I'm back from the line integrator. Its engine plant wants a gear mesh testing cell in an acoustic booth, set into a pallet line. Every gear unit is to be rolled in mesh, so that bad gears are found before the engine is closed. We would build about two cells a year, each fitted to one site.

**Fixed by the site**
- Pallets come from the left and leave on the right, on two tracks 960 mm apart and 950 mm above the floor. A pallet is 880 mm long and 990 mm wide, and weighs up to 300 kg loaded. We supply the first one.
- The gear unit weighs 13 kg. Its spur gear (module 3, 48 teeth, 24 mm wide) hangs below the mounting face, with its lower side 161 mm down.
- Supplies are 415 V three-phase with 2.7 kW free, air at 6 bar and oil at up to 100 bar.
- The line is fenced on both sides. The operator steps in from the front many times a shift.

**Wanted**
- One unit every 45 s.
- Size, runout, tooth errors and nicks of 0.02 mm must show, and vibration is recorded. The gear that drives the test needs 18 N m.
- The pallet is held down with at least 3.5 kN at each corner, so that it can't rattle into the signal.
- The cell takes at most 3.8 m of line, with one pallet waiting. The booth stays within 2.0 m along the line, 2.8 m across it and 2.8 m high.
- There is no pit, and the floor is up to 15 mm out of level. All of it, loaded, weighs at most 2.2 t.
- Everything comes in through a door 2.0 m wide and 2.2 m high.
- A hanging point over the work carries 200 N.

This is a premium machine: they pay for results they can trust, but will question expensive bought units. We are special machine builders. At this volume no part can pay for its own tooling, and two fitters do the whole assembly.

**Design reasoning**

### What the gear and the pallet ask

The gear hangs between the tracks, so the test comes from below and nothing may cross its path. I choose a 36-tooth master gear. At 18 N m and 54 mm pitch radius its teeth carry 333 N, and 333 × tan 20° = 121 N pushes the gears apart. A 300 kg pallet at 0.2 m/s brings 6 J to the stop; the chains' push adds 7 J, which the damper must take too.

| Choice | Taken | Alternative, and why it loses |
|---|---|---|
| Test | Double flank: master pressed into tight mesh | Single flank needs a brake on the unit's shaft and doesn't read size |
| Height | Pallet posts and test head on one lift table | A head with its own lift adds an axis, and two stops then set the gears' relative height |
| Clamp power | Oil, bore 40 | Air needs bore 143 for 3.5 kN; a body about 180 square reaches the conveyor |
| Chain drive | A gearmotor for each chain | A cross shaft at 883 mm stands in the way of the hanging gear unit |
| Booth | Screwed steel panels with mineral wool | Block walls: 14 m² × 0.1 m × 1.8 t/m³ = 2.5 t |
| Front | Open, with a safety scanner | A door is quieter, but is in the way at every visit |

### One table lifts the pallet and the master

With the table down, the hanging gear passes 5 mm above the master's screw. The table rises 50 mm. Its posts meet the fixture plate after 45 mm and lift it 5 mm off its carrier, and the master arrives level with the gear. One round and one diamond pin locate the plate. Their tapered tips catch the 3 mm of play that the guides leave on each side.

At 100 bar the clamps press with 18.2 kN. The pallet adds 2.9 kN, and table and head about 2.5 kN (some 250 kg), so the lift needs 23.6 kN. A bore of 63 gives 31 kN. The cylinder hangs under the base plate and ends 135 mm above the floor, so no pit is needed. A yoke takes its force to the table near the posts.

If the clamps of one side press alone, they tilt the table with 2 × 4.5 kN × 0.49 m = 4.4 kN m. Four rails with two blocks each, 86 mm apart, resist 4 × 27 kN × 0.086 m = 9.3 kN m. But a pulled block loads about one M5 rail screw with 12.8 kN, and class 8.8 holds 8 kN: stronger screws or larger rails are needed.

### Keeping the mesh tight

A ball screw slide moves the head 60 mm. It can't also set the mesh force: 0.2 N m of drag in nut and bearings hides 2π × 0.2 / 0.01 = 126 N. So the head floats on its own rails, and a 5.3 N/mm spring presses it with 140 N, against the 121 N that part the teeth. An LVDT probe reads the centre distance. If tooth tip meets tip, the head backs off by up to 12 of its 15 mm.

The slide needs about 470 N: 200 N for the spring, 126 N for drag and 140 N to move 56 kg at 2.5 m/s². The 1.5 kW servo gives 2.7 kN, which is far more than needed, so it is the first place to save.

The spindle's 400 W servo gives 1.27 N m × 16 × 0.9 = 18 N m. Two 7005 bearings, 47 mm apart between centres, carry the master 30 mm above the upper one. A laser sensor finds the workpiece's teeth, and the spindle turns a gap to them before the slide closes.

### Four clamps that swing clear

Each lever stands up at 75° while pallets pass. The rod pushes its heel 30 mm from the link pin, and the pad presses 83 mm beyond that pin: 11 kN × 30/83 = 4.0 kN. At full pressure it is 4.5 kN, and the links pull 17 kN.

- Links: 17,100 / (2 × 8 × 10) = 107 N/mm² beside the pin.
- Lever: about 170 N/mm² at the fork slot, so 42CrMo4.
- The link post's two M8 screws carry 8.6 kN each, or 234 N/mm². They must be preloaded above that.
- The post's foot: 8,600 × 18 / 576 = 269 N/mm² at every clamping, the highest; its fatigue has to be worked out.

### Chains, stop and waiting place

Two accumulating chains let a stopped pallet stand while they run. With two loaded pallets on the line, each chain carries 300 kg. At a friction of 0.2 that and its own weight need (300 + 17) × 9.81 × 0.2 × 0.055 = 34 N m. Each 250 W gearmotor gives 48 N m. A dog comes down in front of a damper on the pallet, and a bronze bush keeps the blow off the air cylinder. The beams are spliced 80 mm outside the booth, so the infeed comes off separately once the chains and the long wear strips are out.

### How the pieces are made

At two a year, nearly everything is cut, folded, welded or machined from stock.

| Pieces | Material | Process, and what it asks |
|---|---|---|
| Base, columns, brackets, guide walls | S235 | Laser or saw, weld; seats of base and guide walls milled afterwards |
| Table, saddle, head plate | S235 | Laser, grind both faces, drill |
| Motor bracket, far bearing block | S235 | Mill; bearing seats bored, dowel holes reamed with the table |
| Levers, links, link posts | 42CrMo4 | Lever and post milled, links laser cut; eyes reamed |
| Spindle, housing, posts | C45 | Turn; spindle's bearing seats ground |
| Pins, rests, bushes | 16MnCr5 | Turn, case harden, grind |
| Booth trays, trims, cabinet | DC01 | Laser, fold; tray corners left open |
| Arm and posts | Aluminium 6063-T6 | Saw slotted profile; no drilling |
| Oil tubes | S235 | Bend at one radius, 25 mm |

Rails, screw, bearings, motors, cylinders, chains, master gear, sensors and controls are bought.

### Lines, assembly and service

All lines end at three plates in the booth's side and rear walls. Oil and the stop's air have their own plate; the blow gun's air shares one with cables. One valve works all four clamps, so that no side is meant to press first. The lift and clamps need check valves that hold them if pressure fails; the model doesn't show them yet.

The order is base, columns and guide walls, table and posts, slide and test head, conveyor, clamps and pipes, arm, booth, cabinet. Two fitters need a hoist: the base plate alone weighs 0.16 t. The master comes off upward after one screw. An automatic lubricator feeds the slide and ball nut.

A 200 N load on the arm's eye, 0.56 m out, would by itself lean the front post by about 4 mm, so a hanger ties the arm to the roof.

### Check against the brief

| Target | Verdict |
|---|---|
| Tracks, pallet, gear position | Met: 960 and 950 mm, 880 × 990 mm, 161 mm |
| 45 s | Met on paper: about 21 s, plus valve times. Pallet (1.63 m) 8.2 s, lift 2.5 s and clamps 2 s leave 32 s for the rest |
| 18 N m | Met at 0.9 efficiency, with 45 N m at peak; the spring then has only 19 N in hand to keep the mesh tight, so the float's drag is to be tested; more drag needs a stronger spring |
| 3.5 kN a corner | Met: 4.0 kN |
| Size, runout, tooth errors, 0.02 mm nicks | To be tested. The round pin's 0.04 mm play in its bush goes into the size reading, so it needs a closer fit |
| Shop noise kept out, vibration | To be tested |
| 3.8 m of line | Met: 3.44 m |
| Booth 2.0 × 2.8 × 2.8 m | Met: 1.80 × 2.49 × 2.50 m |
| No pit; floor 15 mm out | Met for the machine: feet adjust +22/−38 mm. The booth has no feet and must be packed up on site |
| 2.2 t | Not shown with one loaded pallet: about 2.1 t, by estimate. Missed with a second one waiting: 2.4 t. As 2.4 t is an estimate, more than 0.2 t must come out of the booth's sheets, the beams and the base plate; their thicknesses have to be worked out, and thinner sheet lets more noise through |
| Door | Met: machine without arm and cabinet under 1.5 m wide and 1.3 m high, largest panels 0.76 × 2.40 and 1.00 × 1.72 m |
| 2.7 kW | Met with the site's oil, so no pump: the ratings add up to 2.68 kW, and the slide uses 0.12 kW of its 1.5 kW |
| 200 N hanging point over the work | Load not fully shown: 11 N/mm² in the arm, with the camera bar, is far below its yield of 170, but its joints have to be worked out. Place missed: it hangs over the pallet, but 0.43 m beside the gear. The eye must move 0.37 m to the left and 0.22 m back, on a crosspiece at the end of a longer arm. Stress and lean have to be worked out again, and the load's way past the camera bar checked |
| Price | Not costed |

Weak spots still open:
- The probe sits 332 mm below the mesh. With float blocks 195 mm apart, 5 µm of rocking shifts the gear by 8.5 µm. If that hides nicks, the probe must move up.
- The clamps press about 0.1 m outside the posts and bow the fixture plate by roughly 0.4 mm. Calibrate with it clamped.
- The open front and the line openings let noise in. They need curtains if it spoils the signal.
- Both front clamps are within the operator's reach, so each has a guard. The rear two rely on the scanner, and the depth of its field has to be worked out from the clamps' stopping time.
- The only stop is at the test place. The waiting pallet stands still only while the chains do. It needs its own stop and sensor.

I have yet to draw the changes to weight, arm, rail screws, check valves, pin fit and waiting place, so the model below still lacks them. All hold up its release, and so do the fatigue of the link posts and the depth of the scanner's field.

design.py (build123d, millimetres) builds the pieces and their assembly, and ends with product, the parts list, where each made piece names the folder of its shop programs. Part 1 of 6:

FILE: design.py
"""Gear mesh testing cell: pallet conveyor, lift, four link clamps, servo slide and test spindle in an acoustic booth.

X runs along the conveyor, Y away from the operator, Z up; the origin is on the floor under the middle of the station.
"""

from collections import defaultdict, namedtuple
from functools import cache
from math import acos, asin, cos, degrees, pi, radians, sin, tan

from build123d import *


UP, DOWN, LEFT, RIGHT, FRONT, BACK = (0, 0, 1), (0, 0, -1), (-1, 0, 0), (1, 0, 0), (0, -1, 0), (0, 1, 0)
ON, UNDER = (Align.CENTER, Align.CENTER, Align.MIN), (Align.CENTER, Align.CENTER, Align.MAX)
BOTH = (-1, 1)

# ---- Fasteners: coarse pitch, clearance hole, cap head, button head, nut (across flats, height)
PITCH = {4: 0.7, 5: 0.8, 6: 1, 8: 1.25, 10: 1.5, 12: 1.75, 20: 2.5}
CLEARANCE = {4: 4.5, 4.2: 5, 5: 5.5, 6: 6.6, 6.3: 7, 8: 9, 10: 11, 12: 13.5}
CAP_HEAD = {4: 7, 5: 8.5, 6: 10, 8: 13, 10: 16, 12: 18}
BUTTON_HEAD = {4: 7.6, 4.2: 8, 5: 9.5, 6: 10.5, 6.3: 12, 8: 14}
NUT, WASHER = {6: (10, 5.2), 8: (13, 6.8), 10: (16, 8.4), 20: (30, 18)}, (12, 6.4, 1.6)

# ---- Base weldment
BASE_TOP, BASE_PLATE = 265, (860, 1160, 20)
LEG_X, LEG_Y, LEG_TUBE, FRAME_TUBE = 335, 520, (80, 80, 4), (80, 60, 4)
FOOT_Z, FOOT_PLATE, FOOT_Y, JACK_Y = 120, (90, 170, 20), 555, 603
RIB_T, FOOT_RIB, FRAME_GUSSET = 10, (70, 70), (40, 40)
VENT = 6
WALL_SEAT = (500, 115, 2)  # milled into the plate after welding, both in one setting
BASE_UNDER, FOOT_TOP, SEAT_Z = BASE_TOP - BASE_PLATE[2], FOOT_Z + FOOT_PLATE[2], BASE_TOP - WALL_SEAT[2]

# ---- Conveyor
CHAIN_Y, ROLLER_TOP, ROLLER_D, CHAIN_PITCH = 480, 950, 24, 38.1
CHAIN_LINKS, SPROCKET_TEETH, SPROCKET_R, CHAIN_W, ROLLER_W = 85, 18, 55, 18, 8
# The workpiece hangs between the chains, so no shaft may cross there: each chain has its own gearmotor and idler.
DRIVE_X, SHAFT_D, SHAFT_FROM, SHAFT_LENGTH = 1117, 25, CHAIN_Y - 32, 224
IDLER_X, SHAFT_Z = DRIVE_X - CHAIN_LINKS * CHAIN_PITCH, ROLLER_TOP - ROLLER_D / 2 - SPROCKET_R
BEAM_FROM, BEAM_LENGTH = -2050, 3095
BEAM_JOINT, TRACK_JOINT, STRIP_JOINT, BEAM_TO = -910, 210, 397, BEAM_FROM + BEAM_LENGTH
SPLICE, SPLICE_SCREW_X = (180, 60, 12), (-70, -25, 25, 70)
BEAM_HOLES = ((123, 787), (152, 874))  # x, z on the rear beam's inner face
BEAM_TUBE, BEAM_Z, BEAM_CAP, BEAM_SOLE = (60, 120, 8), 830, 15, 12  # the chain returns inside
TRACK, WEAR_STRIP = (60, 30, 5), (16, 22)  # the side plates slide on the strip, and the rollers hang free beside it
TRACK_SCREW_X = [BEAM_FROM + 100 + 579 * k for k in range(6)]
BEAM_FACE, BEAM_TOP, BEAM_UNDER = CHAIN_Y + BEAM_TUBE[0] / 2, BEAM_Z + BEAM_TUBE[1] / 2, BEAM_Z - BEAM_TUBE[1] / 2
TRACK_Z, SOLE_Z = BEAM_TOP + BEAM_CAP, BEAM_UNDER - BEAM_SOLE
GUIDE_STRIP, GUIDE_Z = (10, 30), 980
# Shims, chosen at assembly, line the strips up on the welded beams; the pallet has 3 mm a side, and the strips flare by 8 at the entry.
SHIM, GUIDE_PLAY, FLARE, FLARE_ANGLE, FLARE_R = 2, 3, 150, 3, 40
GUIDE_Y = BEAM_FACE - SHIM - GUIDE_STRIP[0]
GUIDE_PLATE, GUIDE_PLATE_Z, GUIDE_PLATE_X = (70, 180, 10), 908, (-1760, -1000, -830, -250, 325, 622, 820)
BEAM_SCREW_Z = (832, 864)
END_PLATE, END_PLATE_BACK, END_SCREW_X, FLANGE_HOLES = (300, 140, 12), 200, (100, 170), 70
IDLER_SLEEVE, COVER_T, COVER_REACH, COVER_Z, COVER_SCREW_X = (30, 38), 2, (73, 68), (811, 946), 86
LID_BACK, LID_SLOT, LID_SLOT_END = 80, ROLLER_W + 2, 27  # only the rollers' crowns come through the lid, in slots too narrow for a finger
TENSION_BLOCK, TENSION_GAP = (25, 64, 16), 25
STAND_X, STAND_TIE_Z, STAND_TIE = (-1700, 975), 300, (60, 60, 4)
KEY_SPROCKET, KEY_MOTOR, KEY_Y, MOTOR_KEY_Y = (8, 7, 32), (8, 7, 50), CHAIN_Y - 10, 610  # DIN 6885 A
HOLLOW_SHAFT, HOLLOW_SCREW_AT = (45, 150), 143
BEAM_BOX, BEAM_BOX_X = (116, 108, 70), (-744, 824)

# ---- Columns and clamp brackets
CLAMP_X, COLUMN_Y, COLUMN_TUBE = 330, 460, (70, 70, 6)
COLUMN_FOOT, COLUMN_BOLTS, COLUMN_HEAD, COLUMN_RIB = (100, 180, 15), (64, 140), (130, 80, 15), (45, 90)
PAD, PAD_Z, PAD_SCREW_X, PAD_SCREW_PITCH = (120, 125, 15), 645, 46, 45
BRACKET_TOP, SHELF, SHELF_Y = 870, (125, 115, 15), 593
BRACKET_RIB_T, BRACKET_GAP, BRACKET_FRONT, BRACKET_UNDER, BRACKET_WEB_Z, BRACKET_GUSSET = 15, 32, 645, 595, 643, (30, 55)
COLUMN_FROM, COLUMN_TO, COLUMN_FACE = BASE_TOP + COLUMN_FOOT[2], SOLE_Z - COLUMN_HEAD[2], COLUMN_Y + COLUMN_TUBE[1] / 2
BRACKET_BACK = COLUMN_FACE + 2 * PAD[2]

# ---- Link clamps
CLAMP_Y, CLAMP_PLATE, CLAMP_PLATE_SCREWS = 600, (125, 100, 18), (102, 76)
CYLINDER, TIE_SCREWS, ROD_D = (77, 77, 95), 60, 22
PORTS = ((-17, 915), (7, 968))  # behind the cylinder's axis, above the floor: closing and opening line
PORT_D, PORT_PITCH = 13.16, 1.337  # G1/4
LEVER_Z, LEVER_OPEN, HEEL, LINK = 1060, 75, 30, 45
LEVER_LENGTH, LEVER_W, LEVER_H, LEVER_HEAD, HEAD_T, PAD_AT = 125, 24, 26, 40, 16, 113
LINK_T, LINK_R, PIN_D, EYE_W, LINK_FOOT, CLAMP_PAD = 8, 11, 12, 10, 12, (22, 40, 12)
E_CLIP = (9, 18.5, 1.1)  # DIN 6799: groove, outside, thickness
SIDE_PLAY = 0.2
LINK_ROOT_R = 5  # between the link post and its foot, which every clamping bends
CYLINDER_Z = BRACKET_TOP + CLAMP_PLATE[2]
CYLINDER_TOP, PIVOT_Z = CYLINDER_Z + CYLINDER[2], LEVER_Z - LINK
LINK_LEAN = degrees(asin(HEEL * (1 - cos(radians(LEVER_OPEN))) / LINK))
HEEL_Z = PIVOT_Z + LINK * cos(radians(LINK_LEAN)) - HEEL * sin(radians(LEVER_OPEN))
CLAMP_SHUT, CLAMP_STROKE = LEVER_Z - HEEL_Z, 40  # the lever is level on the pallet with 5 mm of stroke in hand
GUARD_T, GUARD_W, GUARD_R, GUARD_FROM, GUARD_TOP, GUARD_DEPTH, GUARD_STEP = 2, 82, 12, 966, 1158, 170, (85, 1054)

# ---- Oil tubes, 10 x 1
TUBE_D, TUBE_WALL, TUBE_R, TUBE_IN, FITTING = 10, 1, 25, 10, 30
ELBOW_OUT, TEE_X, TEE_Z, JOG = 78, 14, (238, 252), (110, 55)
FEED = ((-393, 340), (-377, 318))  # along the base's edge: x, z
# One valve works all four clamps, the rear pair through two hoses and a manifold, so that no side presses before the other.
VALVE_BLOCK, VALVE_AT, VALVE_NOSE, MANIFOLD_DEPTH = (70, 100, 95), (-385, -110), 24, 55
CROSS_PORTS, CROSS_Z, CROSS_NOSE = (-38, -10), 12, 18

# ---- Lift
GUIDE_WALL, WALL_Y, WALL_NOTCH, WALL_FLANGE, WALL_HOLES = (480, 227, 20), 475, (305, 38), (480, 60, 17), ((40, 65), (82, 65))
WALL_RIB_X, WALL_RIB, WALL_MID_RIB, WALL_RIB_T = 195, (55, 195), (55, 110), 15
WALL_SCREW_X, WALL_JACK_X, WALL_SCREW_Y, WALL_DOWEL = (-222, -85, 85, 222), (-60, -34), 527, (122, 513)
RAIL, BLOCK, BLOCK_HOLES, RAIL_PITCH = (20, 17.5), (77.5, 44, 30), (36, 32), 60  # size 20 profile rail and block
# Two blocks a rail take the table's tilt as a couple: 4 x 27 kN x 86 mm = 9 kN m. Each rail lies against a milled shoulder.
LIFT_RAIL_X, LIFT_RAIL, LIFT_BLOCK_Z, RAIL_SEAT, RAIL_STOP = 215, 220, (312, 398), 2, (40, 46, 8)
SHOE, SHOE_RIB, SHOE_RIB_TIP, TABLE_SCREW_AT = (50, 140, 18), (110, 96, 20), 40, (28, 92)
# Weight and clamps ask 24 kN of the lift; bore 63 gives 31. A yoke takes that to the four posts, so that the table is not bent.
LIFT_CYLINDER, LIFT_BOLTS, LIFT_ROD_D, LIFT_STUD, LIFT_STROKE = (100, 100, 110), 74, 36, (20, 30), 50
YOKE_Z, YOKE_BEAM, YOKE_T, YOKE_LAND, YOKE_TIP, YOKE_SCREW_Y = 285, (50, 80), 25, (305, 400), 40, 322
EARTH_AT = (412, -250)
TABLE_TOP, TABLE, TABLE_EAR, TABLE_TONGUE, TONGUE_HOLES = 410, (680, 736, 24), (185, 421), 440, (44, 402)
TABLE_WINDOW, TABLE_WINDOW_AT = (260, 230), (-60, -20)
POST_X, POST_Y, POST_D, POST_TOP, POST_FLANGE, POST_SEAT, POST_PCD = 295, 378, 50, 890, (84, 15), 4, 68
PIN_COLLAR, LOCATING_PIN, PIN_SHANK = (48, 20), (20, 25), (16, 22)
POST_PILOT, POST_SPIGOT, PILOT_PLAY, CLOCK_R = 48, (25, 6), 0.03, 17  # pilots centre each post, and dowels clock it and the diamond pin
DIAMOND_WAIST, DIAMOND_LAND = 14, 4  # gives 0.1 each way along the line of the pins
WALL_FROM, WALL_TOP, TABLE_UNDER = SEAT_Z + WALL_FLANGE[2], SEAT_Z + GUIDE_WALL[1], TABLE_TOP - TABLE[2]
POST_FROM, SHOE_Y = TABLE_TOP + POST_FLANGE[1] - POST_SEAT, WALL_Y + RAIL_SEAT - BLOCK[2]

# ---- Screw slide
SCREW_Y, SCREW_Z, SCREW_D, LEAD, SLIDE_RANGE = -265, 480, 25, 10, (-35, 25)
BRACKET_X, MOTOR_BRACKET, MOTOR_WALL, BEARING_WALL, COUPLING_POCKET = 31, (123, 110, 98), (18, 125), 28, (54, 52)
BRACKET_SCREW_X, BRACKET_DOWEL_X, BRACKET_SCREW_Y, BRACKET_GRIP, DOWEL_DEPTH = (13, 88), 50, 39, 63, 16
FIXED_BEARING, FAR_BEARING, SPINDLE_BEARING = (20, 42, 12), (17, 35, 10), (25, 47, 12)  # 7004, 6003, 7005
BEARING_COVER, COVER_HOLES, LOCKNUT = (54, 54, 10), 42, (32, 12)
BEARING_NIP = 0.4  # the outer rings stand proud, so that their cover clamps them at any tolerance
BUFFER, BUFFER_BORE, SLIDE_STOP, SLIDE_STOP_Y = (40, 7), SCREW_D + 2, (25, 50, 60), 30
BUFFER_PAD, FAR_WALL = (50, 20), 4  # a solid pad meets the saddle's edge, and a wall at the end of the far bearing's seat backs the ring
FAR_X, FAR_BLOCK, FAR_SCREW_Y, FAR_DOWEL_Y = -204, (22, 76, 98), 28, 12
COUPLING, COUPLING_X, SCREW_END = (44, 48), 69, (15, 92)
SERVO, SERVO_PILOT, SERVO_PCD, SERVO_SHAFT = (100, 150), (95, 3), 115, (19, 55)
NUT_X, NUT_BLOCK, NUT_TAIL, BALL_NUT, NUT_FLANGE, NUT_PCD = -130, (47, 76), 135, (47, 82), (74, 20), 60
NUT_SINK = (11, 6.5)  # counterbores to DIN 974-1 in the nut's flange, whose face meets the buffer
SLIDE_RAIL, SLIDE_RAIL_X, SLIDE_RAIL_Y, SLIDE_BLOCK_X = 480, -70, (-170, 130), (-160, 40)
SADDLE, SADDLE_AT = (290, 370, 19), (-60, -10)
HEAD_PLATE, HEAD_AT, DISTRIBUTOR = (336, 240, 24), (-56, 70), (100, 16, 16)
BLOCK_PORT_Z, OIL_FITTING, LIMIT_Y = 24, 16, -75
SENSOR_HEIGHT, SENSOR_REACH, SENSOR_BRACKET = 70, 28, (42, 34, 88, 3)
HOME_GAP, LIMIT_GAP = 2, 6  # the limit sensor faces its flag: it switches before the pad is met, and stays clear when that is squeezed
LUBRICATOR, LUBRICATOR_AT = (70, 90), (190, 100)
SADDLE_Z, MOTOR_X, FIXED_X = TABLE_TOP + BLOCK[2], BRACKET_X + MOTOR_BRACKET[0], BRACKET_X - BEARING_NIP
SADDLE_TOP, NUT_STEP = SADDLE_Z + SADDLE[2], SADDLE_AT[1] - SADDLE[1] / 2 - SCREW_Y - 8
HEAD_UNDER = SADDLE_TOP + BLOCK[2]
HEAD_TOP = HEAD_UNDER + HEAD_PLATE[2]

# ---- Floating head, under the head plate
# The test is double flank rolling. The head floats on the saddle, and a spring presses the master into tight mesh with 140 N, which is more
# than the 121 N that part the teeth at the spindle's rated torque. A probe reads the centre distance: size, runout, tooth errors and nicks.
# If tip meets tip, or the slide runs on to its buffer, the head only backs off (12 of its 15 mm, 200 N), and the probe reports it.
FLOAT_RAIL_Y, FLOAT_BLOCK_X, FLOAT_BLOCK_W, FLOAT_HOLES, FLOAT_TRAVEL = (10, 130), (-165, 30), 63, (40, 53), 15  # size 20 flanged blocks
SPRING_D, SPRING_WIRE, SPRING_COILS, SPRING_FREE, SPRING_POCKETS = 20, 2.5, 14, 89, (24, 25)  # 5.3 N/mm; pockets in lug and spring block
LUG, LUG_FACE, LUG_SCREW_AT, SPRING_BLOCK, FLOAT_STOP = (45, 52, 28), -120, 36, (40, 92, 28), (20, 50, 26)
SPRING_Y, PROBE_Y, PROBE, PROBE_CORE = 58, 84, (12, 70), (4, 62, 8)  # core: diameter, length, thread
FLOAT_Z, SPRING_FITTED = SADDLE_TOP + BLOCK[2] / 2, sum(SPRING_POCKETS) + FLOAT_TRAVEL

# ---- Test spindle
SPINDLE_AT, STAND, STAND_SCREWS, STAND_DOWEL_X, MOTOR_DOOR = (-50, 70), (114, 88, 134), (88, 52), 50, (66, 72, 10)
GEARBOX, GEARBOX_PILOT, GEARBOX_PCD, GEARBOX_SHAFT, SPINDLE_MOTOR, MOTOR_PLUGS = (60, 125), (40, 3), 52, (14, 35), 170, (85, 150)
GEARBOX_FLANGE, SPIGOT, JAW_COUPLING, KEY_HOLE = 12, 3, (55, 58), (9, 19, 705)  # key hole: diameter, offset and height of the hub's screw
HOUSING_FLANGE, HOUSING_D, HOUSING_TOP, BELL_D, LOWER_BEARING_Z, CAP_T, CAP_PCD = 14, 76, 782, 60, 723, 6, 61
SPINDLE_TAIL, SPINDLE_COLLAR, PICKUP_Z, PICKUP_SEAT, PICKUP_STUD = (20, 22), (31, 5), 760, (18, 1.5), 5
MODULE, MASTER_TEETH, WORK_TEETH, FACE_WIDTH, BACKLASH, GEAR_Z, MESH_TRAVEL = 3, 36, 48, 24, 0.2, 794, 30
SCAN_TRAVEL, TIGHT_TRAVEL, TEST_TRAVEL = 22, 30.5, 32  # the slide's places: teeth scanned, flanks touch, head afloat
KEY_GEAR, GEAR_WASHER = (8, 7, 18), (36, 8)  # DIN 6885 A
KEYWAY_W, KEYWAY_DEPTH = KEY_GEAR[0] + 0.08, 3.3  # D10: the master gear is changed by hand
# A laser spot from below sweeps over two teeth of the workpiece as the slide comes in, and the spindle turns a gap to them.
TOOTH_SENSOR, TOOTH_SENSOR_AT = (22, 44, 40), (-209, 140)
GEARBOX_Z = HEAD_TOP + STAND[2] - SPIGOT
HOUSING_Z, SPACER_LENGTH = GEARBOX_Z + GEARBOX_FLANGE - SPIGOT, HOUSING_TOP - LOWER_BEARING_Z - 2 * SPINDLE_BEARING[2]

# ---- Pallet with a workpiece, waiting outside the booth
PALLET_X, CARRIER, CARRIER_WINDOW, FIXTURE, PALLET_LIFT = -1630, (880, 2 * (GUIDE_Y - GUIDE_PLAY), 25), (660, 830), (750, 984, 25), 5
NEST_PIN, NEST_PIN_X, BUSH_SHANK, CLAMP_BLOCK, CLAMP_BLOCK_Y, STOP_BLOCK = (20, 50), 350, (25, 18), (50, 28, 40), 478, (40, 70, 60)
DAMPER, DAMPER_ROD, DAMPER_STROKE, DAMPER_Z = (20, 1.5, 80), 10, 12, 45  # stops 6 J with 0.7 kN and no rebound; its front face is the hard stop
FIXTURE_WINDOW, FIXTURE_WINDOW_Y = (360, 190), 330
TAG, TAG_HOLDER, TAG_HOLDER_Y = (56, 26, 7), (60, 40, 82, 5), 489  # outside the dog's way, and level with the reader
WORK_X = SPINDLE_AT[0] - MESH_TRAVEL - MODULE * (MASTER_TEETH + WORK_TEETH) / 2
WORK_HOLE, WORK_CASE, WORK_BOLTS, WORK_DOWELS = 160, (240, 220, 170), (204, 184), 204
WORK_PIN, WORK_PIN_OUT, WORK_DIAMOND = (10, 32), 12, (9.9, 7, 1.5)  # the diamond's diameter, waist and land give 0.3 each way along the line of the pins
FIXTURE_Z = ROLLER_TOP + CARRIER[2]
FIXTURE_TOP, BUSH_DROP = FIXTURE_Z + FIXTURE[2], FIXTURE_Z - (POST_TOP + PIN_COLLAR[1] + LIFT_STROKE - PALLET_LIFT)

# ---- Pallet stop and sensors behind the rear rail
STOP_X, STOP_Y, STOP_UPRIGHT, STOP_SHELF, STOP_SHELF_Z = 465, 458, (120, 340, 16), (124, 104, 25), 1110
STOP_CYLINDER, STOP_SCREWS, DOG, DOG_Z, STOP_STROKE = (90, 90, 95), 70, (40, 40), 1046, 40
STOP_FLANGE, STOP_ROD_D, STOP_BUSH = (124, 104, 15), 25, (32, 40)  # the bush takes the pallet's blow off the cylinder
STOP_CYLINDER_Z = STOP_SHELF_Z + STOP_SHELF[2] + STOP_FLANGE[2]
TAG_X, TAG_Z, TAG_POST_X, TAG_GUARD, TAG_GUARD_Z, TAG_WINDOW = -210, 1069, -186, (178, 150, 45), 1091, (66, 52)
READ_HEAD = (40, 28)
PROX_X, PROX_Z, PROX_PLATE = 184, 1018, (48, 228, 10)
PROX_REACH = BEAM_FACE - GUIDE_Y  # the sensor's face is level with the guide strip's, out of the pallet's way
UPRIGHT_FROM = 818

# ---- Frame of 45 x 45 profile with 10 mm slots
PROFILE, SLOT, SLOT_LIP, SLOT_DEPTH = 45, 10, 6, 12.5
GUSSET, LONG_GUSSET, GUSSET_WALL = (45, 27), (90, 65), 5  # leg, and the screw's place on it
FRAME_X, FRAME_FROM, FRAME_GUSSET_Z, ARM_Z, SIDE_BEAM_FROM = 745, 780, (805, 858), 2135, -800
ARM_Y, ARM_FROM, UPRIGHT_X, CROSSBAR_Z, CROSSBAR_X, STUB_FROM = -125, -20, 48, 1405, (-300, 485), -400
TOP_STUB_X, HANGER_Y, EYE_PLATE, EYE_X = 25, 192, (110, 45, 18), 161
SHADE, SHADE_TILT, SHADE_Y, REAR_SHADE_X, READER_X = (140, 40, 2), 25, -290, -215, 14
EYE_LOAD = 200  # newtons: the eye carries a tool balancer or the 13 kg gear unit
BIN, BIN_Z, BIN_BOLT_Z, BIN_WALL = (150, 230, 124), (1005, 1193), (35, 90), 2.5
HALF = PROFILE / 2
FRAME_Y, UPRIGHT_Y = BEAM_FACE + HALF, ARM_Y + HALF

# ---- Operator's cabinet and boxes
DOOR, DOOR_AT, DOOR_TURN, CABINET_T, CABINET_BACK = (300, 400, 15), (478, -760, 1675), 54, 2, 782
HMI, HMI_CUTOUT, HMI_AT, HMI_DEPTH = (214, 158, 8), (197, 141), (4, 106), 39  # 7 inch basic panel
BUTTON_HOLE, BUTTON_X, BUTTON_ROWS, LOCK_AT, LEGEND_T = 22.3, (-78, -26, 26, 78), (-79, -137), (-98, 2), 1.5
HINGE_AXIS, DOOR_SWING, DOOR_LIP, LOCK_CAM, ROOF_GLAND_AT = (152.6, -16.5), 120, 122, (36, 20, 3), (750, -690)
DOOR_GAP, DOOR_SEAL, SEAL_SQUEEZE, CAM_RAMP = 2, (4, 7), 0.7, (7, 1.5)  # the cam's ramp draws the door onto its seal
CABINET_SCREW_Z, ACCESS_HOLE = (0, 80, 160), 16
HINGE_SCREW_X, HINGE_PITCH, TOWER_AT, AMPLIFIER_AT, CONDUIT_AT, PORT_AT = 607, 112, (590, -740), (658, -760), (748, -740), (535, -770)
BOX_TILT, BOX_W, BOX_BASE, BOX_LID, BOX_WALL, BOX_SHORT, BOX_LONG, BOX_PITCH = 22, 72, 40, 25, 3, 80, 210, 46
SHELF_T = 5
START_BOX, MAIN_BOX, SIDE_BOX = (-158, 838), (103, 838), (505, 854)  # x, and the height of the shelf's root
JUNCTION, JUNCTION_AT, JUNCTION_SPACER = (200, 300, 120), (360, 435), (40, 60, 140)
HOSE_AT, HOSE_CLIP_Z, COIL_R, BEND_GUARD = (760, -592), 880, 33, (65, 9, 10)  # guard: start, turns, pitch

# ---- Acoustic booth
WALL_X, BOOTH_BACK, BOOTH_H, PANEL_T, SKIN = (-730, 790), 1040, 2400, 100, 1.5
WALL_PANEL, ROOF_SEAM = 760, 140
OPENING_Y, NARROW_Y, OPENING_Z = 550, 340, (560, 715, 1090, 1340)
TRIM, SKIRT, SEAM, FRAME_BORDER = 40, (25, 160), 44, 22
FAN_AT, FAN_HOLE, CAGE, CAGE_FLANGE, MESH, MESH_BAR = (236, 608), 220, (376, 280, 2), (420, 456, 3), 35, 3
FOAM = (PANEL_T + 14, 330, 20)
SIDE_PATCH, SIDE_PATCH_Y, SIDE_PATCH_Z, REAR_PATCH, REAR_PATCH_X, REAR_PATCH_Z = (130, 120), 640, (1160, 1790, 2298), (60, 150), (-658, -60), 1630
# Outside, posts, floor angles and eaves strips are screwed into the trays' plain sheet and carry the booth; the trims inside only cover its seams.
FRAME_T, BOOTH_POST, POST_LAP, POST_ROW, POST_SCREW_Z = 2, (70, 30), 25, 15, (60, 560, 1050)  # screws above and below half height
FLOOR_ANGLE, EAVES, EDGE_ROW, ANCHOR = (40, 50), 80, 25, (11, 24)  # M10 floor anchors are set on site
EDGE_SCREWS = {"Side": (150, 615, 1075), "Rear": (150, 610)}  # from the wall's middle
ROOF_BAR, ROOF_BAR_X, ROOF_BAR_TAB = (50, 8), 125, (26, 100)  # behind the liner, for fan, cage and hanger
DUCT, DUCT_AT, SOCKET_PLATE, PLATE_BOLTS, PLUG = (250, 150, 4), (140, 270), (310, 210, 6), (280, 120), 50
SCANNER, SCANNER_AT = (60, 80, 90), (-1262, 250)  # it guards the booth's open side
BOOTH_X, BOOTH_W, BOOTH_FRONT = sum(WALL_X) / 2, WALL_X[1] - WALL_X[0], -OPENING_Y - WALL_PANEL
PANELS = {
    **dict.fromkeys(("Wall", "Duct wall"), (WALL_PANEL, BOOTH_H)),
    "Corner": (BOOTH_BACK + PANEL_T - OPENING_Y, BOOTH_H),
    "Lintel": (2 * OPENING_Y, BOOTH_H - OPENING_Z[3]),
    "Sill": (2 * OPENING_Y, OPENING_Z[0]),
    "Cheek": (OPENING_Y - NARROW_Y, OPENING_Z[3] - OPENING_Z[2]),
    "Kerb": (OPENING_Y - NARROW_Y, OPENING_Z[1] - OPENING_Z[0]),
    "Roof": (BOOTH_W + 2 * PANEL_T, (ROOF_SEAM - BOOTH_FRONT) / 2),
    "Fan roof": (BOOTH_W + 2 * PANEL_T, BOOTH_BACK + PANEL_T - ROOF_SEAM),
}
OUTSIDE = {"Side": BOOTH_BACK + PANEL_T - BOOTH_FRONT, "Rear": BOOTH_W + 2 * PANEL_T}
TRAYS = {  # behind a large liner lie two trays, welded flange to flange
    **dict.fromkeys(("Wall", "Duct wall"), (WALL_PANEL, BOOTH_H / 2)), "Corner": (PANELS["Corner"][0], BOOTH_H / 2), "Lintel": (OPENING_Y, PANELS["Lintel"][1]),
    "Sill": PANELS["Sill"], "Cheek": PANELS["Cheek"], "Kerb": PANELS["Kerb"], "Roof": (PANELS["Roof"][0] / 2, PANELS["Roof"][1]),
    **dict.fromkeys(("Rear roof", "Fan roof"), (PANELS["Fan roof"][0] / 2, PANELS["Fan roof"][1])),
}


# ======== Layout: where each copy stands, and the screws that hold it ========

Fastening = namedtuple("Fastening", "standard d length through into")
Dowelling = namedtuple("Dowelling", "d length through into")
places, fastenings, dowellings, slot_nuts, panels = defaultdict(list), {}, {}, defaultdict(list), defaultdict(list)


def at(x, y, z, way=UP, across=None):
    """A place whose own z points along way; on an upright face its own y points up."""
    return Location(Plane((x, y, z), x_dir=across or {BACK: LEFT, RIGHT: BACK, LEFT: FRONT}.get(way, RIGHT), z_dir=way))


def grid(place, dx, dy, z=0):
    """The corners of a rectangle about a place; a side of 0 leaves two."""
    return [place * Pos(x, y, z) for x in sorted({-dx / 2, dx / 2}) for y in sorted({-dy / 2, dy / 2})]


def circle(place, pcd, z=0, count=4, start=45):
    return [place * Rot(0, 0, start + 360 * k / count) * Pos(pcd / 2, 0, z) for k in range(count)]


def each(frames, *spots):
    return [frame * spot for frame in frames for spot in spots]


def place(name, *spots):
    """Adds copies of a piece; gives the name of the last."""
    places[name] += spots
    return f"{name}-{len(places[name])}"


def fasten(name, standard, spots, through, into):
    """Screws at these spots; the pieces named get their clearance and tapped holes from them."""
    d, length = (float(v) for v in standard.split()[1].lstrip("M").split("x"))
    fastenings[name] = Fastening(standard, d, length, through, into)
    place(name, *spots)


def dowel(name, d, length, spots, through, into=()):
    """Dowels whose middles lie at these spots; the pieces named get reamed holes from them, right through or blind."""
    dowellings[name] = Dowelling(d, length, through, into)
    place(name, *[spot * Pos(0, 0, -length / 2) for spot in spots])


FLIP = Rot(180, 0, 0)
HALVES = [Location(), Rot(0, 0, 180)]  # the rear half of the station is the front half turned round
CORNERS = each(HALVES, Pos(-CLAMP_X, 0, 0), Pos(CLAMP_X, 0, 0))
OUTWARD = {-1: FRONT, 1: BACK}
BEAMS = ["Front beam", "Rear beam", "Front infeed beam", "Rear infeed beam"]
RUNS = {  # from x to x
    **dict.fromkeys((*BEAMS[2:], "Infeed cap", "Infeed sole", "Infeed track", "Entry strip"), (BEAM_FROM, BEAM_JOINT)),
    **dict.fromkeys((*BEAMS[:2], "Beam cap", "Beam sole"), (BEAM_JOINT, BEAM_TO)),
    "Track": (BEAM_JOINT, TRACK_JOINT), "Exit track": (TRACK_JOINT, BEAM_TO), "Wear strip": (BEAM_FROM, BEAM_TO),
    "Guide strip": (BEAM_JOINT, STRIP_JOINT), "Exit strip": (STRIP_JOINT, BEAM_TO),
}
CAPS, SOLES = ["Beam cap", "Infeed cap"], ["Beam sole", "Infeed sole"]
TRACKS, STRIPS = ["Infeed track", "Track", "Exit track"], ["Entry strip", "Guide strip", "Exit strip"]


def on_beam(side, x, z, out=0):
    return at(x, side * (BEAM_FACE + out), z, OUTWARD[side])


def upright(x, y, z, along, rise=UP, t=RIB_T):
    """A rib whose corner is at x, y, z and whose middle plane holds along and rise."""
    return Location(Plane((x, y, z), x_dir=along, z_dir=Vector(along).cross(Vector(rise)))) * Pos(0, 0, -t / 2)


def lay_out_base():
    place("Base plate", at(0, 0, BASE_UNDER))
    tube_z = BASE_UNDER - FRAME_TUBE[1] / 2
    place("Cross tube", *each(HALVES, at(-LEG_X + LEG_TUBE[0] / 2, -LEG_Y, tube_z, RIGHT)))
    place("Long tube", *each(HALVES, at(LEG_X, LEG_Y - LEG_TUBE[1] / 2, tube_z, FRONT)))
    for half in HALVES:
        for s in BOTH:
            place("Leg", half * at(s * LEG_X, -LEG_Y, FOOT_TOP))
            place("Foot plate", half * at(s * LEG_X, -FOOT_Y, FOOT_Z))
            place("Foot rib", half * upright(s * (LEG_X - 30), -LEG_Y - LEG_TUBE[1] / 2, FOOT_TOP, FRONT))
            place("Frame gusset", half * upright(s * (LEG_X - LEG_TUBE[0] / 2), -LEG_Y - 25, BASE_UNDER - FRAME_TUBE[1], (-s, 0, 0), DOWN))
            place("Levelling foot", half * at(s * LEG_X, -JACK_Y, 0))
            place("Levelling nut", half * at(s * LEG_X, -JACK_Y, FOOT_TOP))
    place("Earth lug", at(*EARTH_AT, BASE_TOP))


def lay_out_columns():
    columns = each(CORNERS, at(0, -COLUMN_Y, COLUMN_FROM))
    place("Column", columns[0], *columns[2:])
    place("Box column", columns[1])
    stands = [Pos(x, 0, 0) * half for x in STAND_X for half in HALVES]
    place("Column foot", *each(CORNERS, at(0, -COLUMN_Y, BASE_TOP)))
    place("Column head", *each(CORNERS + stands, at(0, (COLUMN_TUBE[1] - COLUMN_HEAD[1]) / 2 - COLUMN_Y, COLUMN_TO)))
    place("Column rib", *each(CORNERS, upright(0, -COLUMN_FACE, COLUMN_FROM, FRONT)))
    place("Column pad", *each(CORNERS, at(0, -COLUMN_FACE, PAD_Z, FRONT)))
    place("Stand leg", *each(stands, at(0, -COLUMN_Y, FOOT_TOP)))
    for name, y, z in (("Foot plate", FOOT_Y, FOOT_Z), ("Levelling foot", JACK_Y, 0), ("Levelling nut", JACK_Y, FOOT_TOP)):
        place(name, *each(stands, at(0, LEG_Y - COLUMN_Y - y, z)))
    place("Stand tie", *[at(x, COLUMN_Y - COLUMN_TUBE[1] / 2, STAND_TIE_Z, FRONT) for x in STAND_X])
    fasten("Column screw", "ISO4762 M12x30", each(CORNERS, *grid(at(0, -COLUMN_Y, COLUMN_FROM), *COLUMN_BOLTS)), ["Column foot"], ["Base plate"])
    fasten("Beam screw", "ISO4762 M8x25", each(CORNERS + stands, *grid(at(0, -CHAIN_Y, COLUMN_TO, DOWN), 104, 0)), ["Column head"], SOLES)

    rib_x, shelf_under = (BRACKET_GAP + BRACKET_RIB_T) / 2, BRACKET_TOP - SHELF[2]
    place("Bracket back", *each(CORNERS, at(0, -COLUMN_FACE - PAD[2], PAD_Z, FRONT)))
    place("Bracket rib", *each(CORNERS, *[upright(s * rib_x, -BRACKET_BACK, BRACKET_UNDER, FRONT, t=BRACKET_RIB_T) for s in BOTH]))
    place("Bracket shelf", *each(CORNERS, at(0, -SHELF_Y, shelf_under)))
    place("Bracket web", *each(CORNERS, at(0, 30 - BRACKET_FRONT + 5, BRACKET_WEB_Z)))
    place("Bracket gusset", *each(CORNERS, *[upright(s * (rib_x + BRACKET_RIB_T / 2), 20 - BRACKET_FRONT, shelf_under, (s, 0, 0), DOWN) for s in BOTH]))
    spots = [at(s * PAD_SCREW_X, -BRACKET_BACK, PAD_Z + k * PAD_SCREW_PITCH, FRONT) for s in BOTH for k in (-1, 0, 1)]
    fasten("Bracket screw", "ISO4762 M10x30", each(CORNERS, *spots), ["Bracket back"], ["Column pad"])
    spots = [at(s * PAD_SCREW_X, -COLUMN_FACE - PAD[2], PAD_Z - s * PAD_SCREW_PITCH / 2, FRONT) for s in BOTH]
    dowel("Pad dowel", 8, 28, each(CORNERS, *spots), ["Bracket back", "Column pad"])


def lay_out_conveyor():
    for k, s in enumerate(BOTH):
        for names, z in ((BEAMS[k::2], BEAM_Z), (CAPS, BEAM_TOP + BEAM_CAP / 2), (SOLES, SOLE_Z + BEAM_SOLE / 2),
                         (TRACKS, TRACK_Z), (["Wear strip"], TRACK_Z + TRACK[2] + WEAR_STRIP[1] / 2)):
            for name in names:
                place(name, at(RUNS[name][0], s * CHAIN_Y, z, RIGHT))
        for name in STRIPS:
            place(name, at(RUNS[name][0], s * (GUIDE_Y + GUIDE_STRIP[0] / 2), GUIDE_Z, RIGHT, OUTWARD[s]))
        place("Guide plate", *[on_beam(s, x, GUIDE_PLATE_Z) for x in GUIDE_PLATE_X])
        place("Guide shim", *[on_beam(s, x, GUIDE_Z, -SHIM) for x in GUIDE_PLATE_X])
        place("Splice plate", at(BEAM_JOINT, s * CHAIN_Y, SOLE_Z, DOWN))
        place("Roller chain", at(DRIVE_X, s * CHAIN_Y, SHAFT_Z, FRONT))
    fasten("Splice screw", "ISO4762 M8x20", each(places["Splice plate"], *[Pos(x, 0, SPLICE[2]) for x in SPLICE_SCREW_X]), ["Splice plate"], SOLES)
    fasten("Track screw", "ISO10642 M6x35", [at(x, s * CHAIN_Y, TRACK_Z + TRACK[2] + WEAR_STRIP[1]) for s in BOTH for x in TRACK_SCREW_X], ["Wear strip", *TRACKS], CAPS)
    plates = [(s, x) for s in BOTH for x in GUIDE_PLATE_X]
    fasten("Guide plate screw", "ISO4762 M8x18", [p for s, x in plates for z in BEAM_SCREW_Z for p in grid(on_beam(s, x, z, GUIDE_PLATE[2]), 48, 0)], ["Guide plate"], BEAMS)
    fasten("Guide strip screw", "ISO4762 M8x20", [p for s, x in plates for p in grid(on_beam(s, x, GUIDE_Z, GUIDE_PLATE[2]), 42, 0)], ["Guide plate", "Guide shim"], STRIPS)

    t, end_screws, cover_screws, middle = END_PLATE[2], [], [], sum(COVER_Z) / 2
    for name, x, out in (("Motor plate", DRIVE_X, 1), ("End plate", IDLER_X, -1)):
        for s in BOTH:
            place(name, at(x, s * (BEAM_FACE + t / 2), SHAFT_Z, OUTWARD[-out]) * Pos(0, 0, -t / 2))
            end_screws += [on_beam(s, x - out * back, z, t) for back in END_SCREW_X for z in BEAM_SCREW_Z]
            place("Sprocket cover", at(x, s * BEAM_FACE, middle, (0, 0, out * s), (out, 0, 0)))
            place("Sprocket cover floor", at(x + out * COVER_T, s * (BEAM_FACE - (COVER_REACH[1] + COVER_T) / 2), COVER_Z[0] - COVER_T))
            place("Sprocket cover lid", at(x, s * BEAM_FACE, COVER_Z[1] + COVER_T / 2, (0, 0, out * s), (out, 0, 0)) * Pos(0, 0, -COVER_T / 2))
            cover_screws += grid(at(x + out * COVER_SCREW_X, s * (BEAM_FACE - COVER_T), middle, OUTWARD[-s]), 0, 80)
    fasten("End plate screw", "ISO4762 M8x20", end_screws, [], BEAMS)
    fasten("Sprocket cover screw", "ISO4762 M6x12", cover_screws, ["Sprocket cover"], ["Motor plate", "End plate"])
    for s in BOTH:
        for name in ("Gearmotor", "Gearmotor output"):
            place(name, on_beam(s, DRIVE_X, SHAFT_Z, t))
        for name in ("Idler sprocket", "Idler sleeve"):
            place(name, at(IDLER_X, s * CHAIN_Y, SHAFT_Z, OUTWARD[s]))
        place("Drive shaft", at(DRIVE_X, s * SHAFT_FROM, SHAFT_Z, OUTWARD[s]))
        place("Sprocket", at(DRIVE_X, s * CHAIN_Y, SHAFT_Z, OUTWARD[-s]))
        for name, y in (("Sprocket key", KEY_Y), ("Gearmotor key", MOTOR_KEY_Y)):
            place(name, at(DRIVE_X, s * y, SHAFT_Z + SHAFT_D / 2 - 4, UP, BACK))
    fasten("Sprocket set screw", "ISO4026 M6x12", each(places["Sprocket"], at(SHAFT_D / 2 + 12, 0, 21, RIGHT)), [], ["Sprocket"])
    fasten("Gearmotor set screw", "ISO4026 M6x10", each(places["Gearmotor"], at(-SHAFT_D / 2 - 10, 0, HOLLOW_SCREW_AT, LEFT)), [], ["Gearmotor output"])
    fasten("Gearmotor screw", "ISO7380 M8x25", [p for s in BOTH for p in grid(at(DRIVE_X, s * BEAM_FACE, SHAFT_Z, OUTWARD[-s]), FLANGE_HOLES, FLANGE_HOLES)], ["Motor plate"], ["Gearmotor"])
    fasten("Idler screw", "ISO4762 M12x50", [at(IDLER_X, s * (BEAM_FACE - IDLER_SLEEVE[1]), SHAFT_Z, OUTWARD[-s]) for s in BOTH], ["Idler sleeve"], ["End plate"])
    edge, z = IDLER_X + END_PLATE_BACK, sum(BEAM_SCREW_Z) / 2
    blocks = [on_beam(s, edge + TENSION_GAP + TENSION_BLOCK[0] / 2, z) for s in BOTH]
    place("Tension block", *blocks)
    fasten("Tension block screw", "ISO4762 M8x25", [p for b in blocks for p in grid(b, 0, 40, TENSION_BLOCK[2])], ["Tension block"], BEAMS)
    fasten("Tension screw", "ISO4017 M8x65", [at(edge + 65, s * (BEAM_FACE + TENSION_BLOCK[2] / 2), z, RIGHT) for s in BOTH], [], ["Tension block"])
    boxes = [at(x, CHAIN_Y - BEAM_TUBE[0] / 2, BEAM_Z + 4, FRONT) for x in BEAM_BOX_X]
    place("Sensor box", *boxes)
    fasten("Sensor box screw", "ISO4762 M6x10", [p for b in boxes for p in grid(b, BEAM_BOX[0] + 16, 0, 4)], ["Sensor box"], ["Rear beam"])


ROD = at(0, -CLAMP_Y, HEEL_Z)
LEVER = at(0, -CLAMP_Y, HEEL_Z, RIGHT) * Rot(0, 0, LEVER_OPEN)
PIVOT = at(0, HEEL - CLAMP_Y, PIVOT_Z, RIGHT)
KNUCKLE = LEVER * Pos(HEEL, 0, 0)
LINK_OUT = LEVER_W / 2 + SIDE_PLAY + LINK_T


def lay_out_clamps():
    plate, top = at(0, -CLAMP_Y, BRACKET_TOP), at(0, -CLAMP_Y, CYLINDER_TOP)
    place("Clamp plate", *each(CORNERS, plate))
    fasten("Clamp plate screw", "ISO4762 M8x30", each(CORNERS, *grid(plate, *CLAMP_PLATE_SCREWS, CLAMP_PLATE[2])), ["Clamp plate"], ["Bracket shelf"])
    place("Clamp cylinder", *each(CORNERS, at(0, -CLAMP_Y, CYLINDER_Z)))
    place("Clamp rod", *each(CORNERS, ROD))
    place("Link post", *each(CORNERS, top * Pos(0, HEEL, 0)))
    fasten("Cylinder screw", "ISO4762 M8x100", each(CORNERS, *grid(top * Pos(0, -TIE_SCREWS / 2, -10), TIE_SCREWS, 0)), ["Clamp cylinder"], ["Clamp plate"])
    fasten("Link post screw", "ISO4762 M8x120", each(CORNERS, *grid(top * Pos(0, HEEL, LINK_FOOT), TIE_SCREWS, 0)), ["Link post", "Clamp cylinder"], ["Clamp plate"])
    place("Clamp lever", *each(CORNERS, LEVER))
    pad = LEVER * at(PAD_AT, LEVER_H / 2 - HEAD_T - CLAMP_PAD[2], 0, BACK, RIGHT)
    place("Clamp pad", *each(CORNERS, pad))
    fasten("Clamp pad screw", "ISO4762 M6x20", each(CORNERS, *grid(pad, 0, 22, CLAMP_PAD[2] + 9)), ["Clamp lever"], ["Clamp pad"])
    link = PIVOT * Rot(0, 0, 90 + LINK_LEAN)
    place("Clamp link", *each(CORNERS, link * Pos(0, 0, -LINK_OUT), link * Pos(0, 0, LINK_OUT - LINK_T)))
    place("Heel pin", *each(CORNERS, LEVER * Pos(0, 0, LEVER_W / 2)))
    place("Link pin", *each(CORNERS, PIVOT * Pos(0, 0, LINK_OUT), KNUCKLE * Pos(0, 0, LINK_OUT)))
    place("Heel clip", *each(CORNERS, LEVER * Pos(0, 0, -LEVER_W / 2 - SIDE_PLAY - E_CLIP[2]) * Rot(0, 0, -LEVER_OPEN)))
    place("Link clip", *each(CORNERS, *[p * Pos(0, 0, -LINK_OUT - SIDE_PLAY - E_CLIP[2]) for p in (PIVOT, KNUCKLE * Rot(0, 0, -LEVER_OPEN))]))
    front = -CLAMP_Y - CYLINDER[1] / 2 - GUARD_T
    place("Guard hood", *[at(s * CLAMP_X, front, GUARD_TOP, DOWN, BACK) for s in BOTH])
    place("Guard side", *[at(s * CLAMP_X + x, front, GUARD_TOP, RIGHT) for s in BOTH for x in (-GUARD_W / 2 - GUARD_T, GUARD_W / 2)])
    fasten("Guard screw", "ISO7380 M5x10", [p for s in BOTH for p in grid(at(s * CLAMP_X, front, GUARD_FROM + 8, FRONT), 32, 0)], ["Guard hood"], ["Clamp cylinder"])


def tube_route(line, run):
    """The corners of a tube of the closing (0) or opening (1) line: to the left or right clamp, or the feed."""
    y, z = -CLAMP_Y + PORTS[line][0], TEE_Z[line]
    reach = FITTING - TUBE_IN
    if run == "feed":
        x, high = FEED[line]
        return [(TEE_X, y, z + reach), (TEE_X, y, high), (x, y, high), (x, VALVE_AT[1] - VALVE_BLOCK[1] / 2 - VALVE_NOSE + TUBE_IN, high)]
    s = -1 if run == "left" else 1
    x = s * CLAMP_X - ELBOW_OUT
    jog = [(x - s * JOG[0], y, z), (x - s * JOG[1], y, TEE_Z[0])] if line else []
    return [(TEE_X + s * reach, y, z), *jog, (x, y, TEE_Z[0]), (x, y, PORTS[line][1] - reach)]


TUBES = {f"{word} tube {run}": tube_route(line, run) for line, word in enumerate(("Closing", "Opening")) for run in ("left", "right", "feed")}


def lay_out_piping():
    for word, (back, z), tee_z in zip(("Closing", "Opening"), PORTS, TEE_Z):
        place(f"{word} elbow", *each(CORNERS, at(-CYLINDER[0] / 2, back - CLAMP_Y, z, LEFT)))
        place("Tee", *each(HALVES, at(TEE_X, back - CLAMP_Y, tee_z)))
    for name, route in TUBES.items():
        place(name, *each(HALVES, Pos(route[0])))
    block = at(*VALVE_AT, BASE_TOP)
    place("Valve block", block)
    place("Manifold", HALVES[1] * block)
    fasten("Valve block screw", "ISO4762 M8x30", each(HALVES, *grid(block * Pos(0, VALVE_BLOCK[1] / 2 + 12, 0), 48, 0, 12)), ["Valve block", "Manifold"], ["Base plate"])


def rail_screws(rail, count):
    return [rail * Pos((k - (count - 1) / 2) * RAIL_PITCH, 0, 9) for k in range(count)]

def lay_out_lift():
    face = -WALL_Y - GUIDE_WALL[2]
    place("Guide wall", *each(HALVES, at(0, -WALL_Y, SEAT_Z, FRONT)))
    place("Wall flange", *each(HALVES, at(0, face - WALL_FLANGE[1] / 2, SEAT_Z)))
    place("Wall rib", *each(HALVES, *[upright(s * WALL_RIB_X, face, WALL_FROM, FRONT, t=WALL_RIB_T) for s in BOTH]))
    place("Wall middle rib", *each(HALVES, upright(0, face, WALL_FROM, FRONT, t=WALL_RIB_T)))
    dowel("Wall dowel", 8, 28, each(HALVES, *grid(at(0, -WALL_DOWEL[1], SEAT_Z), 2 * WALL_DOWEL[0], 0)), ["Wall flange", "Base plate"])
    fasten("Wall screw", "ISO4762 M10x30", each(HALVES, *[at(x, -WALL_SCREW_Y, WALL_FROM) for x in WALL_SCREW_X]), ["Wall flange"], ["Base plate"])
    fasten("Wall jack screw", "ISO4026 M10x45", each(HALVES, *[at(x, -WALL_SCREW_Y, SEAT_Z + 45) for x in WALL_JACK_X]), [], ["Wall flange"])
    place("Wall jack nut", *each(HALVES, *[at(x, -WALL_SCREW_Y, WALL_FROM) for x in WALL_JACK_X]))
    guides = each(HALVES, Pos(-LIFT_RAIL_X, 0, 0), Pos(LIFT_RAIL_X, 0, 0))
    rail, shoe_back = at(0, -WALL_Y - RAIL_SEAT, WALL_TOP - LIFT_RAIL / 2, BACK, UP), SHOE[2] - SHOE_Y
    blocks = [at(0, -WALL_Y - RAIL_SEAT, z, BACK, UP) for z in LIFT_BLOCK_Z]
    place("Lift rail", *each(guides, rail))
    fasten("Lift rail screw", "ISO4762 M5x25", each(guides, *rail_screws(rail, 4)), ["Lift rail"], ["Guide wall"])
    place("Lift block", *each(guides, *blocks))
    place("Guide shoe", *each(guides, at(0, -SHOE_Y, sum(LIFT_BLOCK_Z) / 2, BACK)))
    place("Shoe rib", *each(guides, upright(0, shoe_back, TABLE_UNDER, BACK, DOWN, SHOE_RIB[2])))
    fasten("Shoe screw", "ISO4762 M5x25", each(guides, *[p for b in blocks for p in grid(b, *BLOCK_HOLES, BLOCK[2] + SHOE[2])]), ["Guide shoe"], ["Lift block"])
    fasten("Table screw", "ISO4762 M10x40", each(guides, *[at(0, shoe_back + y, TABLE_TOP) for y in TABLE_SCREW_AT]), ["Lift table"], ["Shoe rib"])
    place("Rail stop", *each(guides, at(0, face + RAIL_STOP[1] / 2, WALL_TOP)))
    fasten("Rail stop screw", "ISO4762 M8x20", each(guides, *grid(at(0, face + GUIDE_WALL[2] / 2, WALL_TOP + RAIL_STOP[2]), 20, 0)), ["Rail stop"], ["Guide wall"])
    place("Lift cylinder", at(0, 0, BASE_UNDER - LIFT_CYLINDER[2]))
    place("Lift rod", at(0, 0, YOKE_Z))
    fasten("Lift cylinder screw", "ISO4762 M12x40", grid(at(0, 0, BASE_TOP), LIFT_BOLTS, LIFT_BOLTS), ["Base plate"], ["Lift cylinder"])
    place("Yoke beam", at(0, 0, YOKE_Z))
    place("Yoke side", *[at(s * POST_X - YOKE_T / 2, 0, YOKE_Z, RIGHT) for s in BOTH])
    place("Lift table", at(0, 0, TABLE_UNDER))
    fasten("Yoke screw", "ISO4762 M10x40", grid(at(0, 0, TABLE_TOP), 2 * POST_X, 2 * YOKE_SCREW_Y), ["Lift table"], ["Yoke side"])
    posts = [Pos(sx * POST_X, sy * POST_Y, 0) for sy in BOTH for sx in BOTH]
    place("Post flange", *each(posts, Pos(0, 0, TABLE_TOP)))
    place("Post", *each(posts, Pos(0, 0, POST_FROM)))
    fasten("Post screw", "ISO4762 M10x30", each(posts, at(0, 0, TABLE_TOP, DOWN)), ["Post flange"], ["Post"])
    fasten("Post flange screw", "ISO4762 M8x30", each(posts, *circle(Pos(0, 0, TABLE_TOP), POST_PCD, POST_FLANGE[1])), ["Post flange"], ["Lift table"])
    dowel("Post dowel", 5, 28, each(posts, Pos(0, CLOCK_R, TABLE_TOP + 6)), ["Lift table", "Post flange"], ["Post"])
    dowel("Pin dowel", 5, 20, [posts[3] * Pos(0, CLOCK_R, POST_TOP)], [], ["Post", "Diamond pin"])
    place("Rest pad", *each(posts[:2], Pos(0, 0, POST_TOP)))
    place("Locating pin", posts[2] * Pos(0, 0, POST_TOP))
    place("Diamond pin", posts[3] * Pos(0, 0, POST_TOP))


def on_screw(x, way=RIGHT):
    return at(x, SCREW_Y, SCREW_Z, way)


HOME = at(NUT_X + NUT_BLOCK[0] / 2, SCREW_Y - NUT_BLOCK[1] / 2 - SENSOR_REACH - HOME_GAP, TABLE_TOP, UP, FRONT)
LIMIT = at(SADDLE_AT[0] + SADDLE[0] / 2 + SLIDE_RANGE[1] + SENSOR_REACH + LIMIT_GAP, LIMIT_Y, TABLE_TOP)
BLOCK_PORT, NUT_PORT = at(-BLOCK[0] / 2, 0, BLOCK_PORT_Z, LEFT), at(NUT_FLANGE[0] / 2, 0, -NUT_FLANGE[1] / 2, RIGHT)
DOWELS = {8: [(BRACKET_X + BRACKET_DOWEL_X, SCREW_Y + s * BRACKET_SCREW_Y) for s in BOTH], 6: [(FAR_X, SCREW_Y + s * FAR_DOWEL_Y) for s in BOTH]}


def lay_out_slide():
    rails = [at(SLIDE_RAIL_X, y, TABLE_TOP) for y in SLIDE_RAIL_Y]
    blocks = [at(x, y, TABLE_TOP, UP, inward) for y in SLIDE_RAIL_Y for x, inward in zip(SLIDE_BLOCK_X, (RIGHT, LEFT))]
    place("Slide rail", *rails)
    fasten("Slide rail screw", "ISO4762 M5x20", [p for r in rails for p in rail_screws(r, 8)], ["Slide rail"], ["Lift table"])
    place("Slide block", *blocks)
    place("Saddle", at(*SADDLE_AT, SADDLE_Z))
    fasten("Saddle screw", "ISO4762 M5x20", [p for b in blocks for p in grid(b, *BLOCK_HOLES, BLOCK[2] + SADDLE[2] - 6)], ["Saddle"], ["Slide block"])
    place("Oil fitting", *each(blocks, BLOCK_PORT), on_screw(NUT_X) * NUT_PORT)
    place("Head plate", at(*HEAD_AT, HEAD_UNDER))
    oil = at(HEAD_AT[0], HEAD_AT[1] - (HEAD_PLATE[1] - DISTRIBUTOR[1]) / 2, HEAD_TOP)
    place("Oil distributor", oil)
    fasten("Distributor screw", "ISO4762 M4x25", grid(oil, DISTRIBUTOR[0] - 12, 0, DISTRIBUTOR[2]), ["Oil distributor"], ["Head plate"])

    bracket, far = at(BRACKET_X, SCREW_Y, TABLE_TOP), at(FAR_X, SCREW_Y, TABLE_TOP)
    place("Motor bracket", bracket)
    fasten("Motor bracket screw", "ISO4762 M8x80", [p for x in BRACKET_SCREW_X for p in grid(bracket * Pos(x, 0, 0), 0, 2 * BRACKET_SCREW_Y, BRACKET_GRIP)], ["Motor bracket"], ["Lift table"])
    place("Far bearing block", far)
    fasten("Far block screw", "ISO4762 M8x80", grid(far, 0, 2 * FAR_SCREW_Y, BRACKET_GRIP), ["Far bearing block"], ["Lift table"])
    dowel("Bracket dowel", 8, 28, [at(x, y, TABLE_TOP) for x, y in DOWELS[8]], [])
    dowel("Block dowel", 6, 28, [at(x, y, TABLE_TOP) for x, y in DOWELS[6]], [])
    place("Ball screw", on_screw(0))
    place("Ball nut", on_screw(NUT_X))
    place("Nut block", on_screw(NUT_X))
    fasten("Ball nut screw", "ISO4762 M6x25", circle(on_screw(NUT_X, LEFT), NUT_PCD, NUT_FLANGE[1] - NUT_SINK[1]), ["Ball nut"], ["Nut block"])
    tail = at(NUT_X + NUT_BLOCK[0] / 2, SCREW_Y + NUT_TAIL - 32, SADDLE_TOP)
    fasten("Nut block screw", "ISO4762 M8x60", grid(tail, 26, 40, 48), ["Nut block"], ["Saddle"])
    dowel("Nut block dowel", 8, 28, grid(tail, 26, 0), ["Nut block", "Saddle"])
    for ring in ("inner", "outer"):
        place(f"Fixed bearing {ring} ring", on_screw(FIXED_X), on_screw(FIXED_X + FIXED_BEARING[2]))
        place(f"Far bearing {ring} ring", on_screw(FAR_X - FAR_BEARING[2] / 2))
    place("Bearing cover", on_screw(FIXED_X, LEFT))
    fasten("Bearing cover screw", "ISO4762 M4x20", grid(on_screw(FIXED_X, LEFT), COVER_HOLES, COVER_HOLES, BEARING_COVER[2]), ["Bearing cover"], ["Motor bracket"])
    place("Locknut", on_screw(FIXED_X + 2 * FIXED_BEARING[2]))
    face = SADDLE_AT[0] + SADDLE[0] / 2 + SLIDE_RANGE[1] + 1 + BUFFER[1]
    stop = at(face + SLIDE_STOP[0] / 2, SLIDE_STOP_Y, TABLE_TOP)
    place("Slide stop", stop)
    fasten("Slide stop screw", "ISO4762 M8x60", grid(stop, 0, 28, 48), ["Slide stop"], ["Lift table"])
    place("Buffer", on_screw(FAR_X + FAR_BLOCK[0] / 2))
    place("Buffer pad", at(face, SLIDE_STOP_Y, SADDLE_Z + SADDLE[2] / 2, LEFT))
    place("Coupling", on_screw(COUPLING_X))
    place("Slide servo", on_screw(MOTOR_X))
    place("Slide servo shaft", on_screw(MOTOR_X))
    fasten("Servo screw", "ISO4762 M8x25", circle(on_screw(MOTOR_X), SERVO_PCD, 10), ["Slide servo"], ["Motor bracket"])
    t = SENSOR_BRACKET[3]
    place("Sensor bracket", HOME, LIMIT)
    fasten("Sensor bracket screw", "ISO4762 M5x16", each([HOME, LIMIT], *grid(Pos(23, 0, t), 0, 26)), ["Sensor bracket"], ["Lift table"])
    place("Slide sensor", *each([HOME, LIMIT], at(t, 0, SENSOR_HEIGHT, RIGHT)))
    place("Sensor nut", *each([HOME, LIMIT], at(0, 0, SENSOR_HEIGHT, LEFT)))
    place("Lubricator", at(*LUBRICATOR_AT, TABLE_TOP))
    fasten("Lubricator screw", "ISO4762 M6x20", grid(at(*LUBRICATOR_AT, TABLE_TOP), LUBRICATOR[0] + 20, 0, 8), ["Lubricator"], ["Lift table"])


def lay_out_float():
    rails = [at(SADDLE_AT[0], y, SADDLE_TOP) for y in FLOAT_RAIL_Y]
    blocks = [at(x, y, SADDLE_TOP) for y in FLOAT_RAIL_Y for x in FLOAT_BLOCK_X]
    place("Float rail", *rails)
    fasten("Float rail screw", "ISO4762 M5x20", [p for r in rails for p in rail_screws(r, 5)], ["Float rail"], ["Saddle"])
    place("Float block", *blocks)
    place("Float lug", at(LUG_FACE - LUG[0] / 2, HEAD_AT[1], HEAD_UNDER - LUG[2]))
    sunk = HEAD_PLATE[2] - 7
    spots = [p for b in blocks for p in grid(b, *FLOAT_HOLES, BLOCK[2] + sunk)] + grid(at(LUG_FACE - LUG_SCREW_AT, HEAD_AT[1], HEAD_UNDER), 0, LUG[1] - 16, sunk)
    fasten("Head plate screw", "ISO4762 M6x25", spots, ["Head plate"], ["Float block", "Float lug"])
    seat, spots = LUG_FACE + FLOAT_TRAVEL, []
    fixed = (("Spring block", SPRING_BLOCK, seat + SPRING_BLOCK[0] / 2, HEAD_AT[1]), ("Float stop", FLOAT_STOP, LUG_FACE - LUG[0] - FLOAT_STOP[0] / 2, HEAD_AT[1]),
             ("Limit flag", FLOAT_STOP, SADDLE_AT[0] + (SADDLE[0] - FLOAT_STOP[0]) / 2, LIMIT_Y))
    for name, size, x, y in fixed:
        place(name, at(x, y, SADDLE_TOP))
        spots += grid(at(x, y, SADDLE_TOP), 0, size[1] - 18, 19)
    fasten("Float stop screw", "ISO4762 M6x30", spots, [name for name, *_ in fixed], ["Saddle"])
    place("Float spring", at(seat + SPRING_POCKETS[1], SPRING_Y, FLOAT_Z, LEFT))
    place("Probe", at(seat, PROBE_Y, FLOAT_Z, RIGHT))
    place("Probe core", at(LUG_FACE, PROBE_Y, FLOAT_Z, RIGHT))
    place("Tooth sensor", at(*TOOTH_SENSOR_AT, HEAD_TOP))
    fasten("Tooth sensor screw", "ISO7380 M4x12", grid(at(*TOOTH_SENSOR_AT, HEAD_TOP), 0, TOOTH_SENSOR[1] + 14, 5), ["Tooth sensor"], ["Head plate"])


def on_spindle(z, way=UP):
    return at(*SPINDLE_AT, z, way)
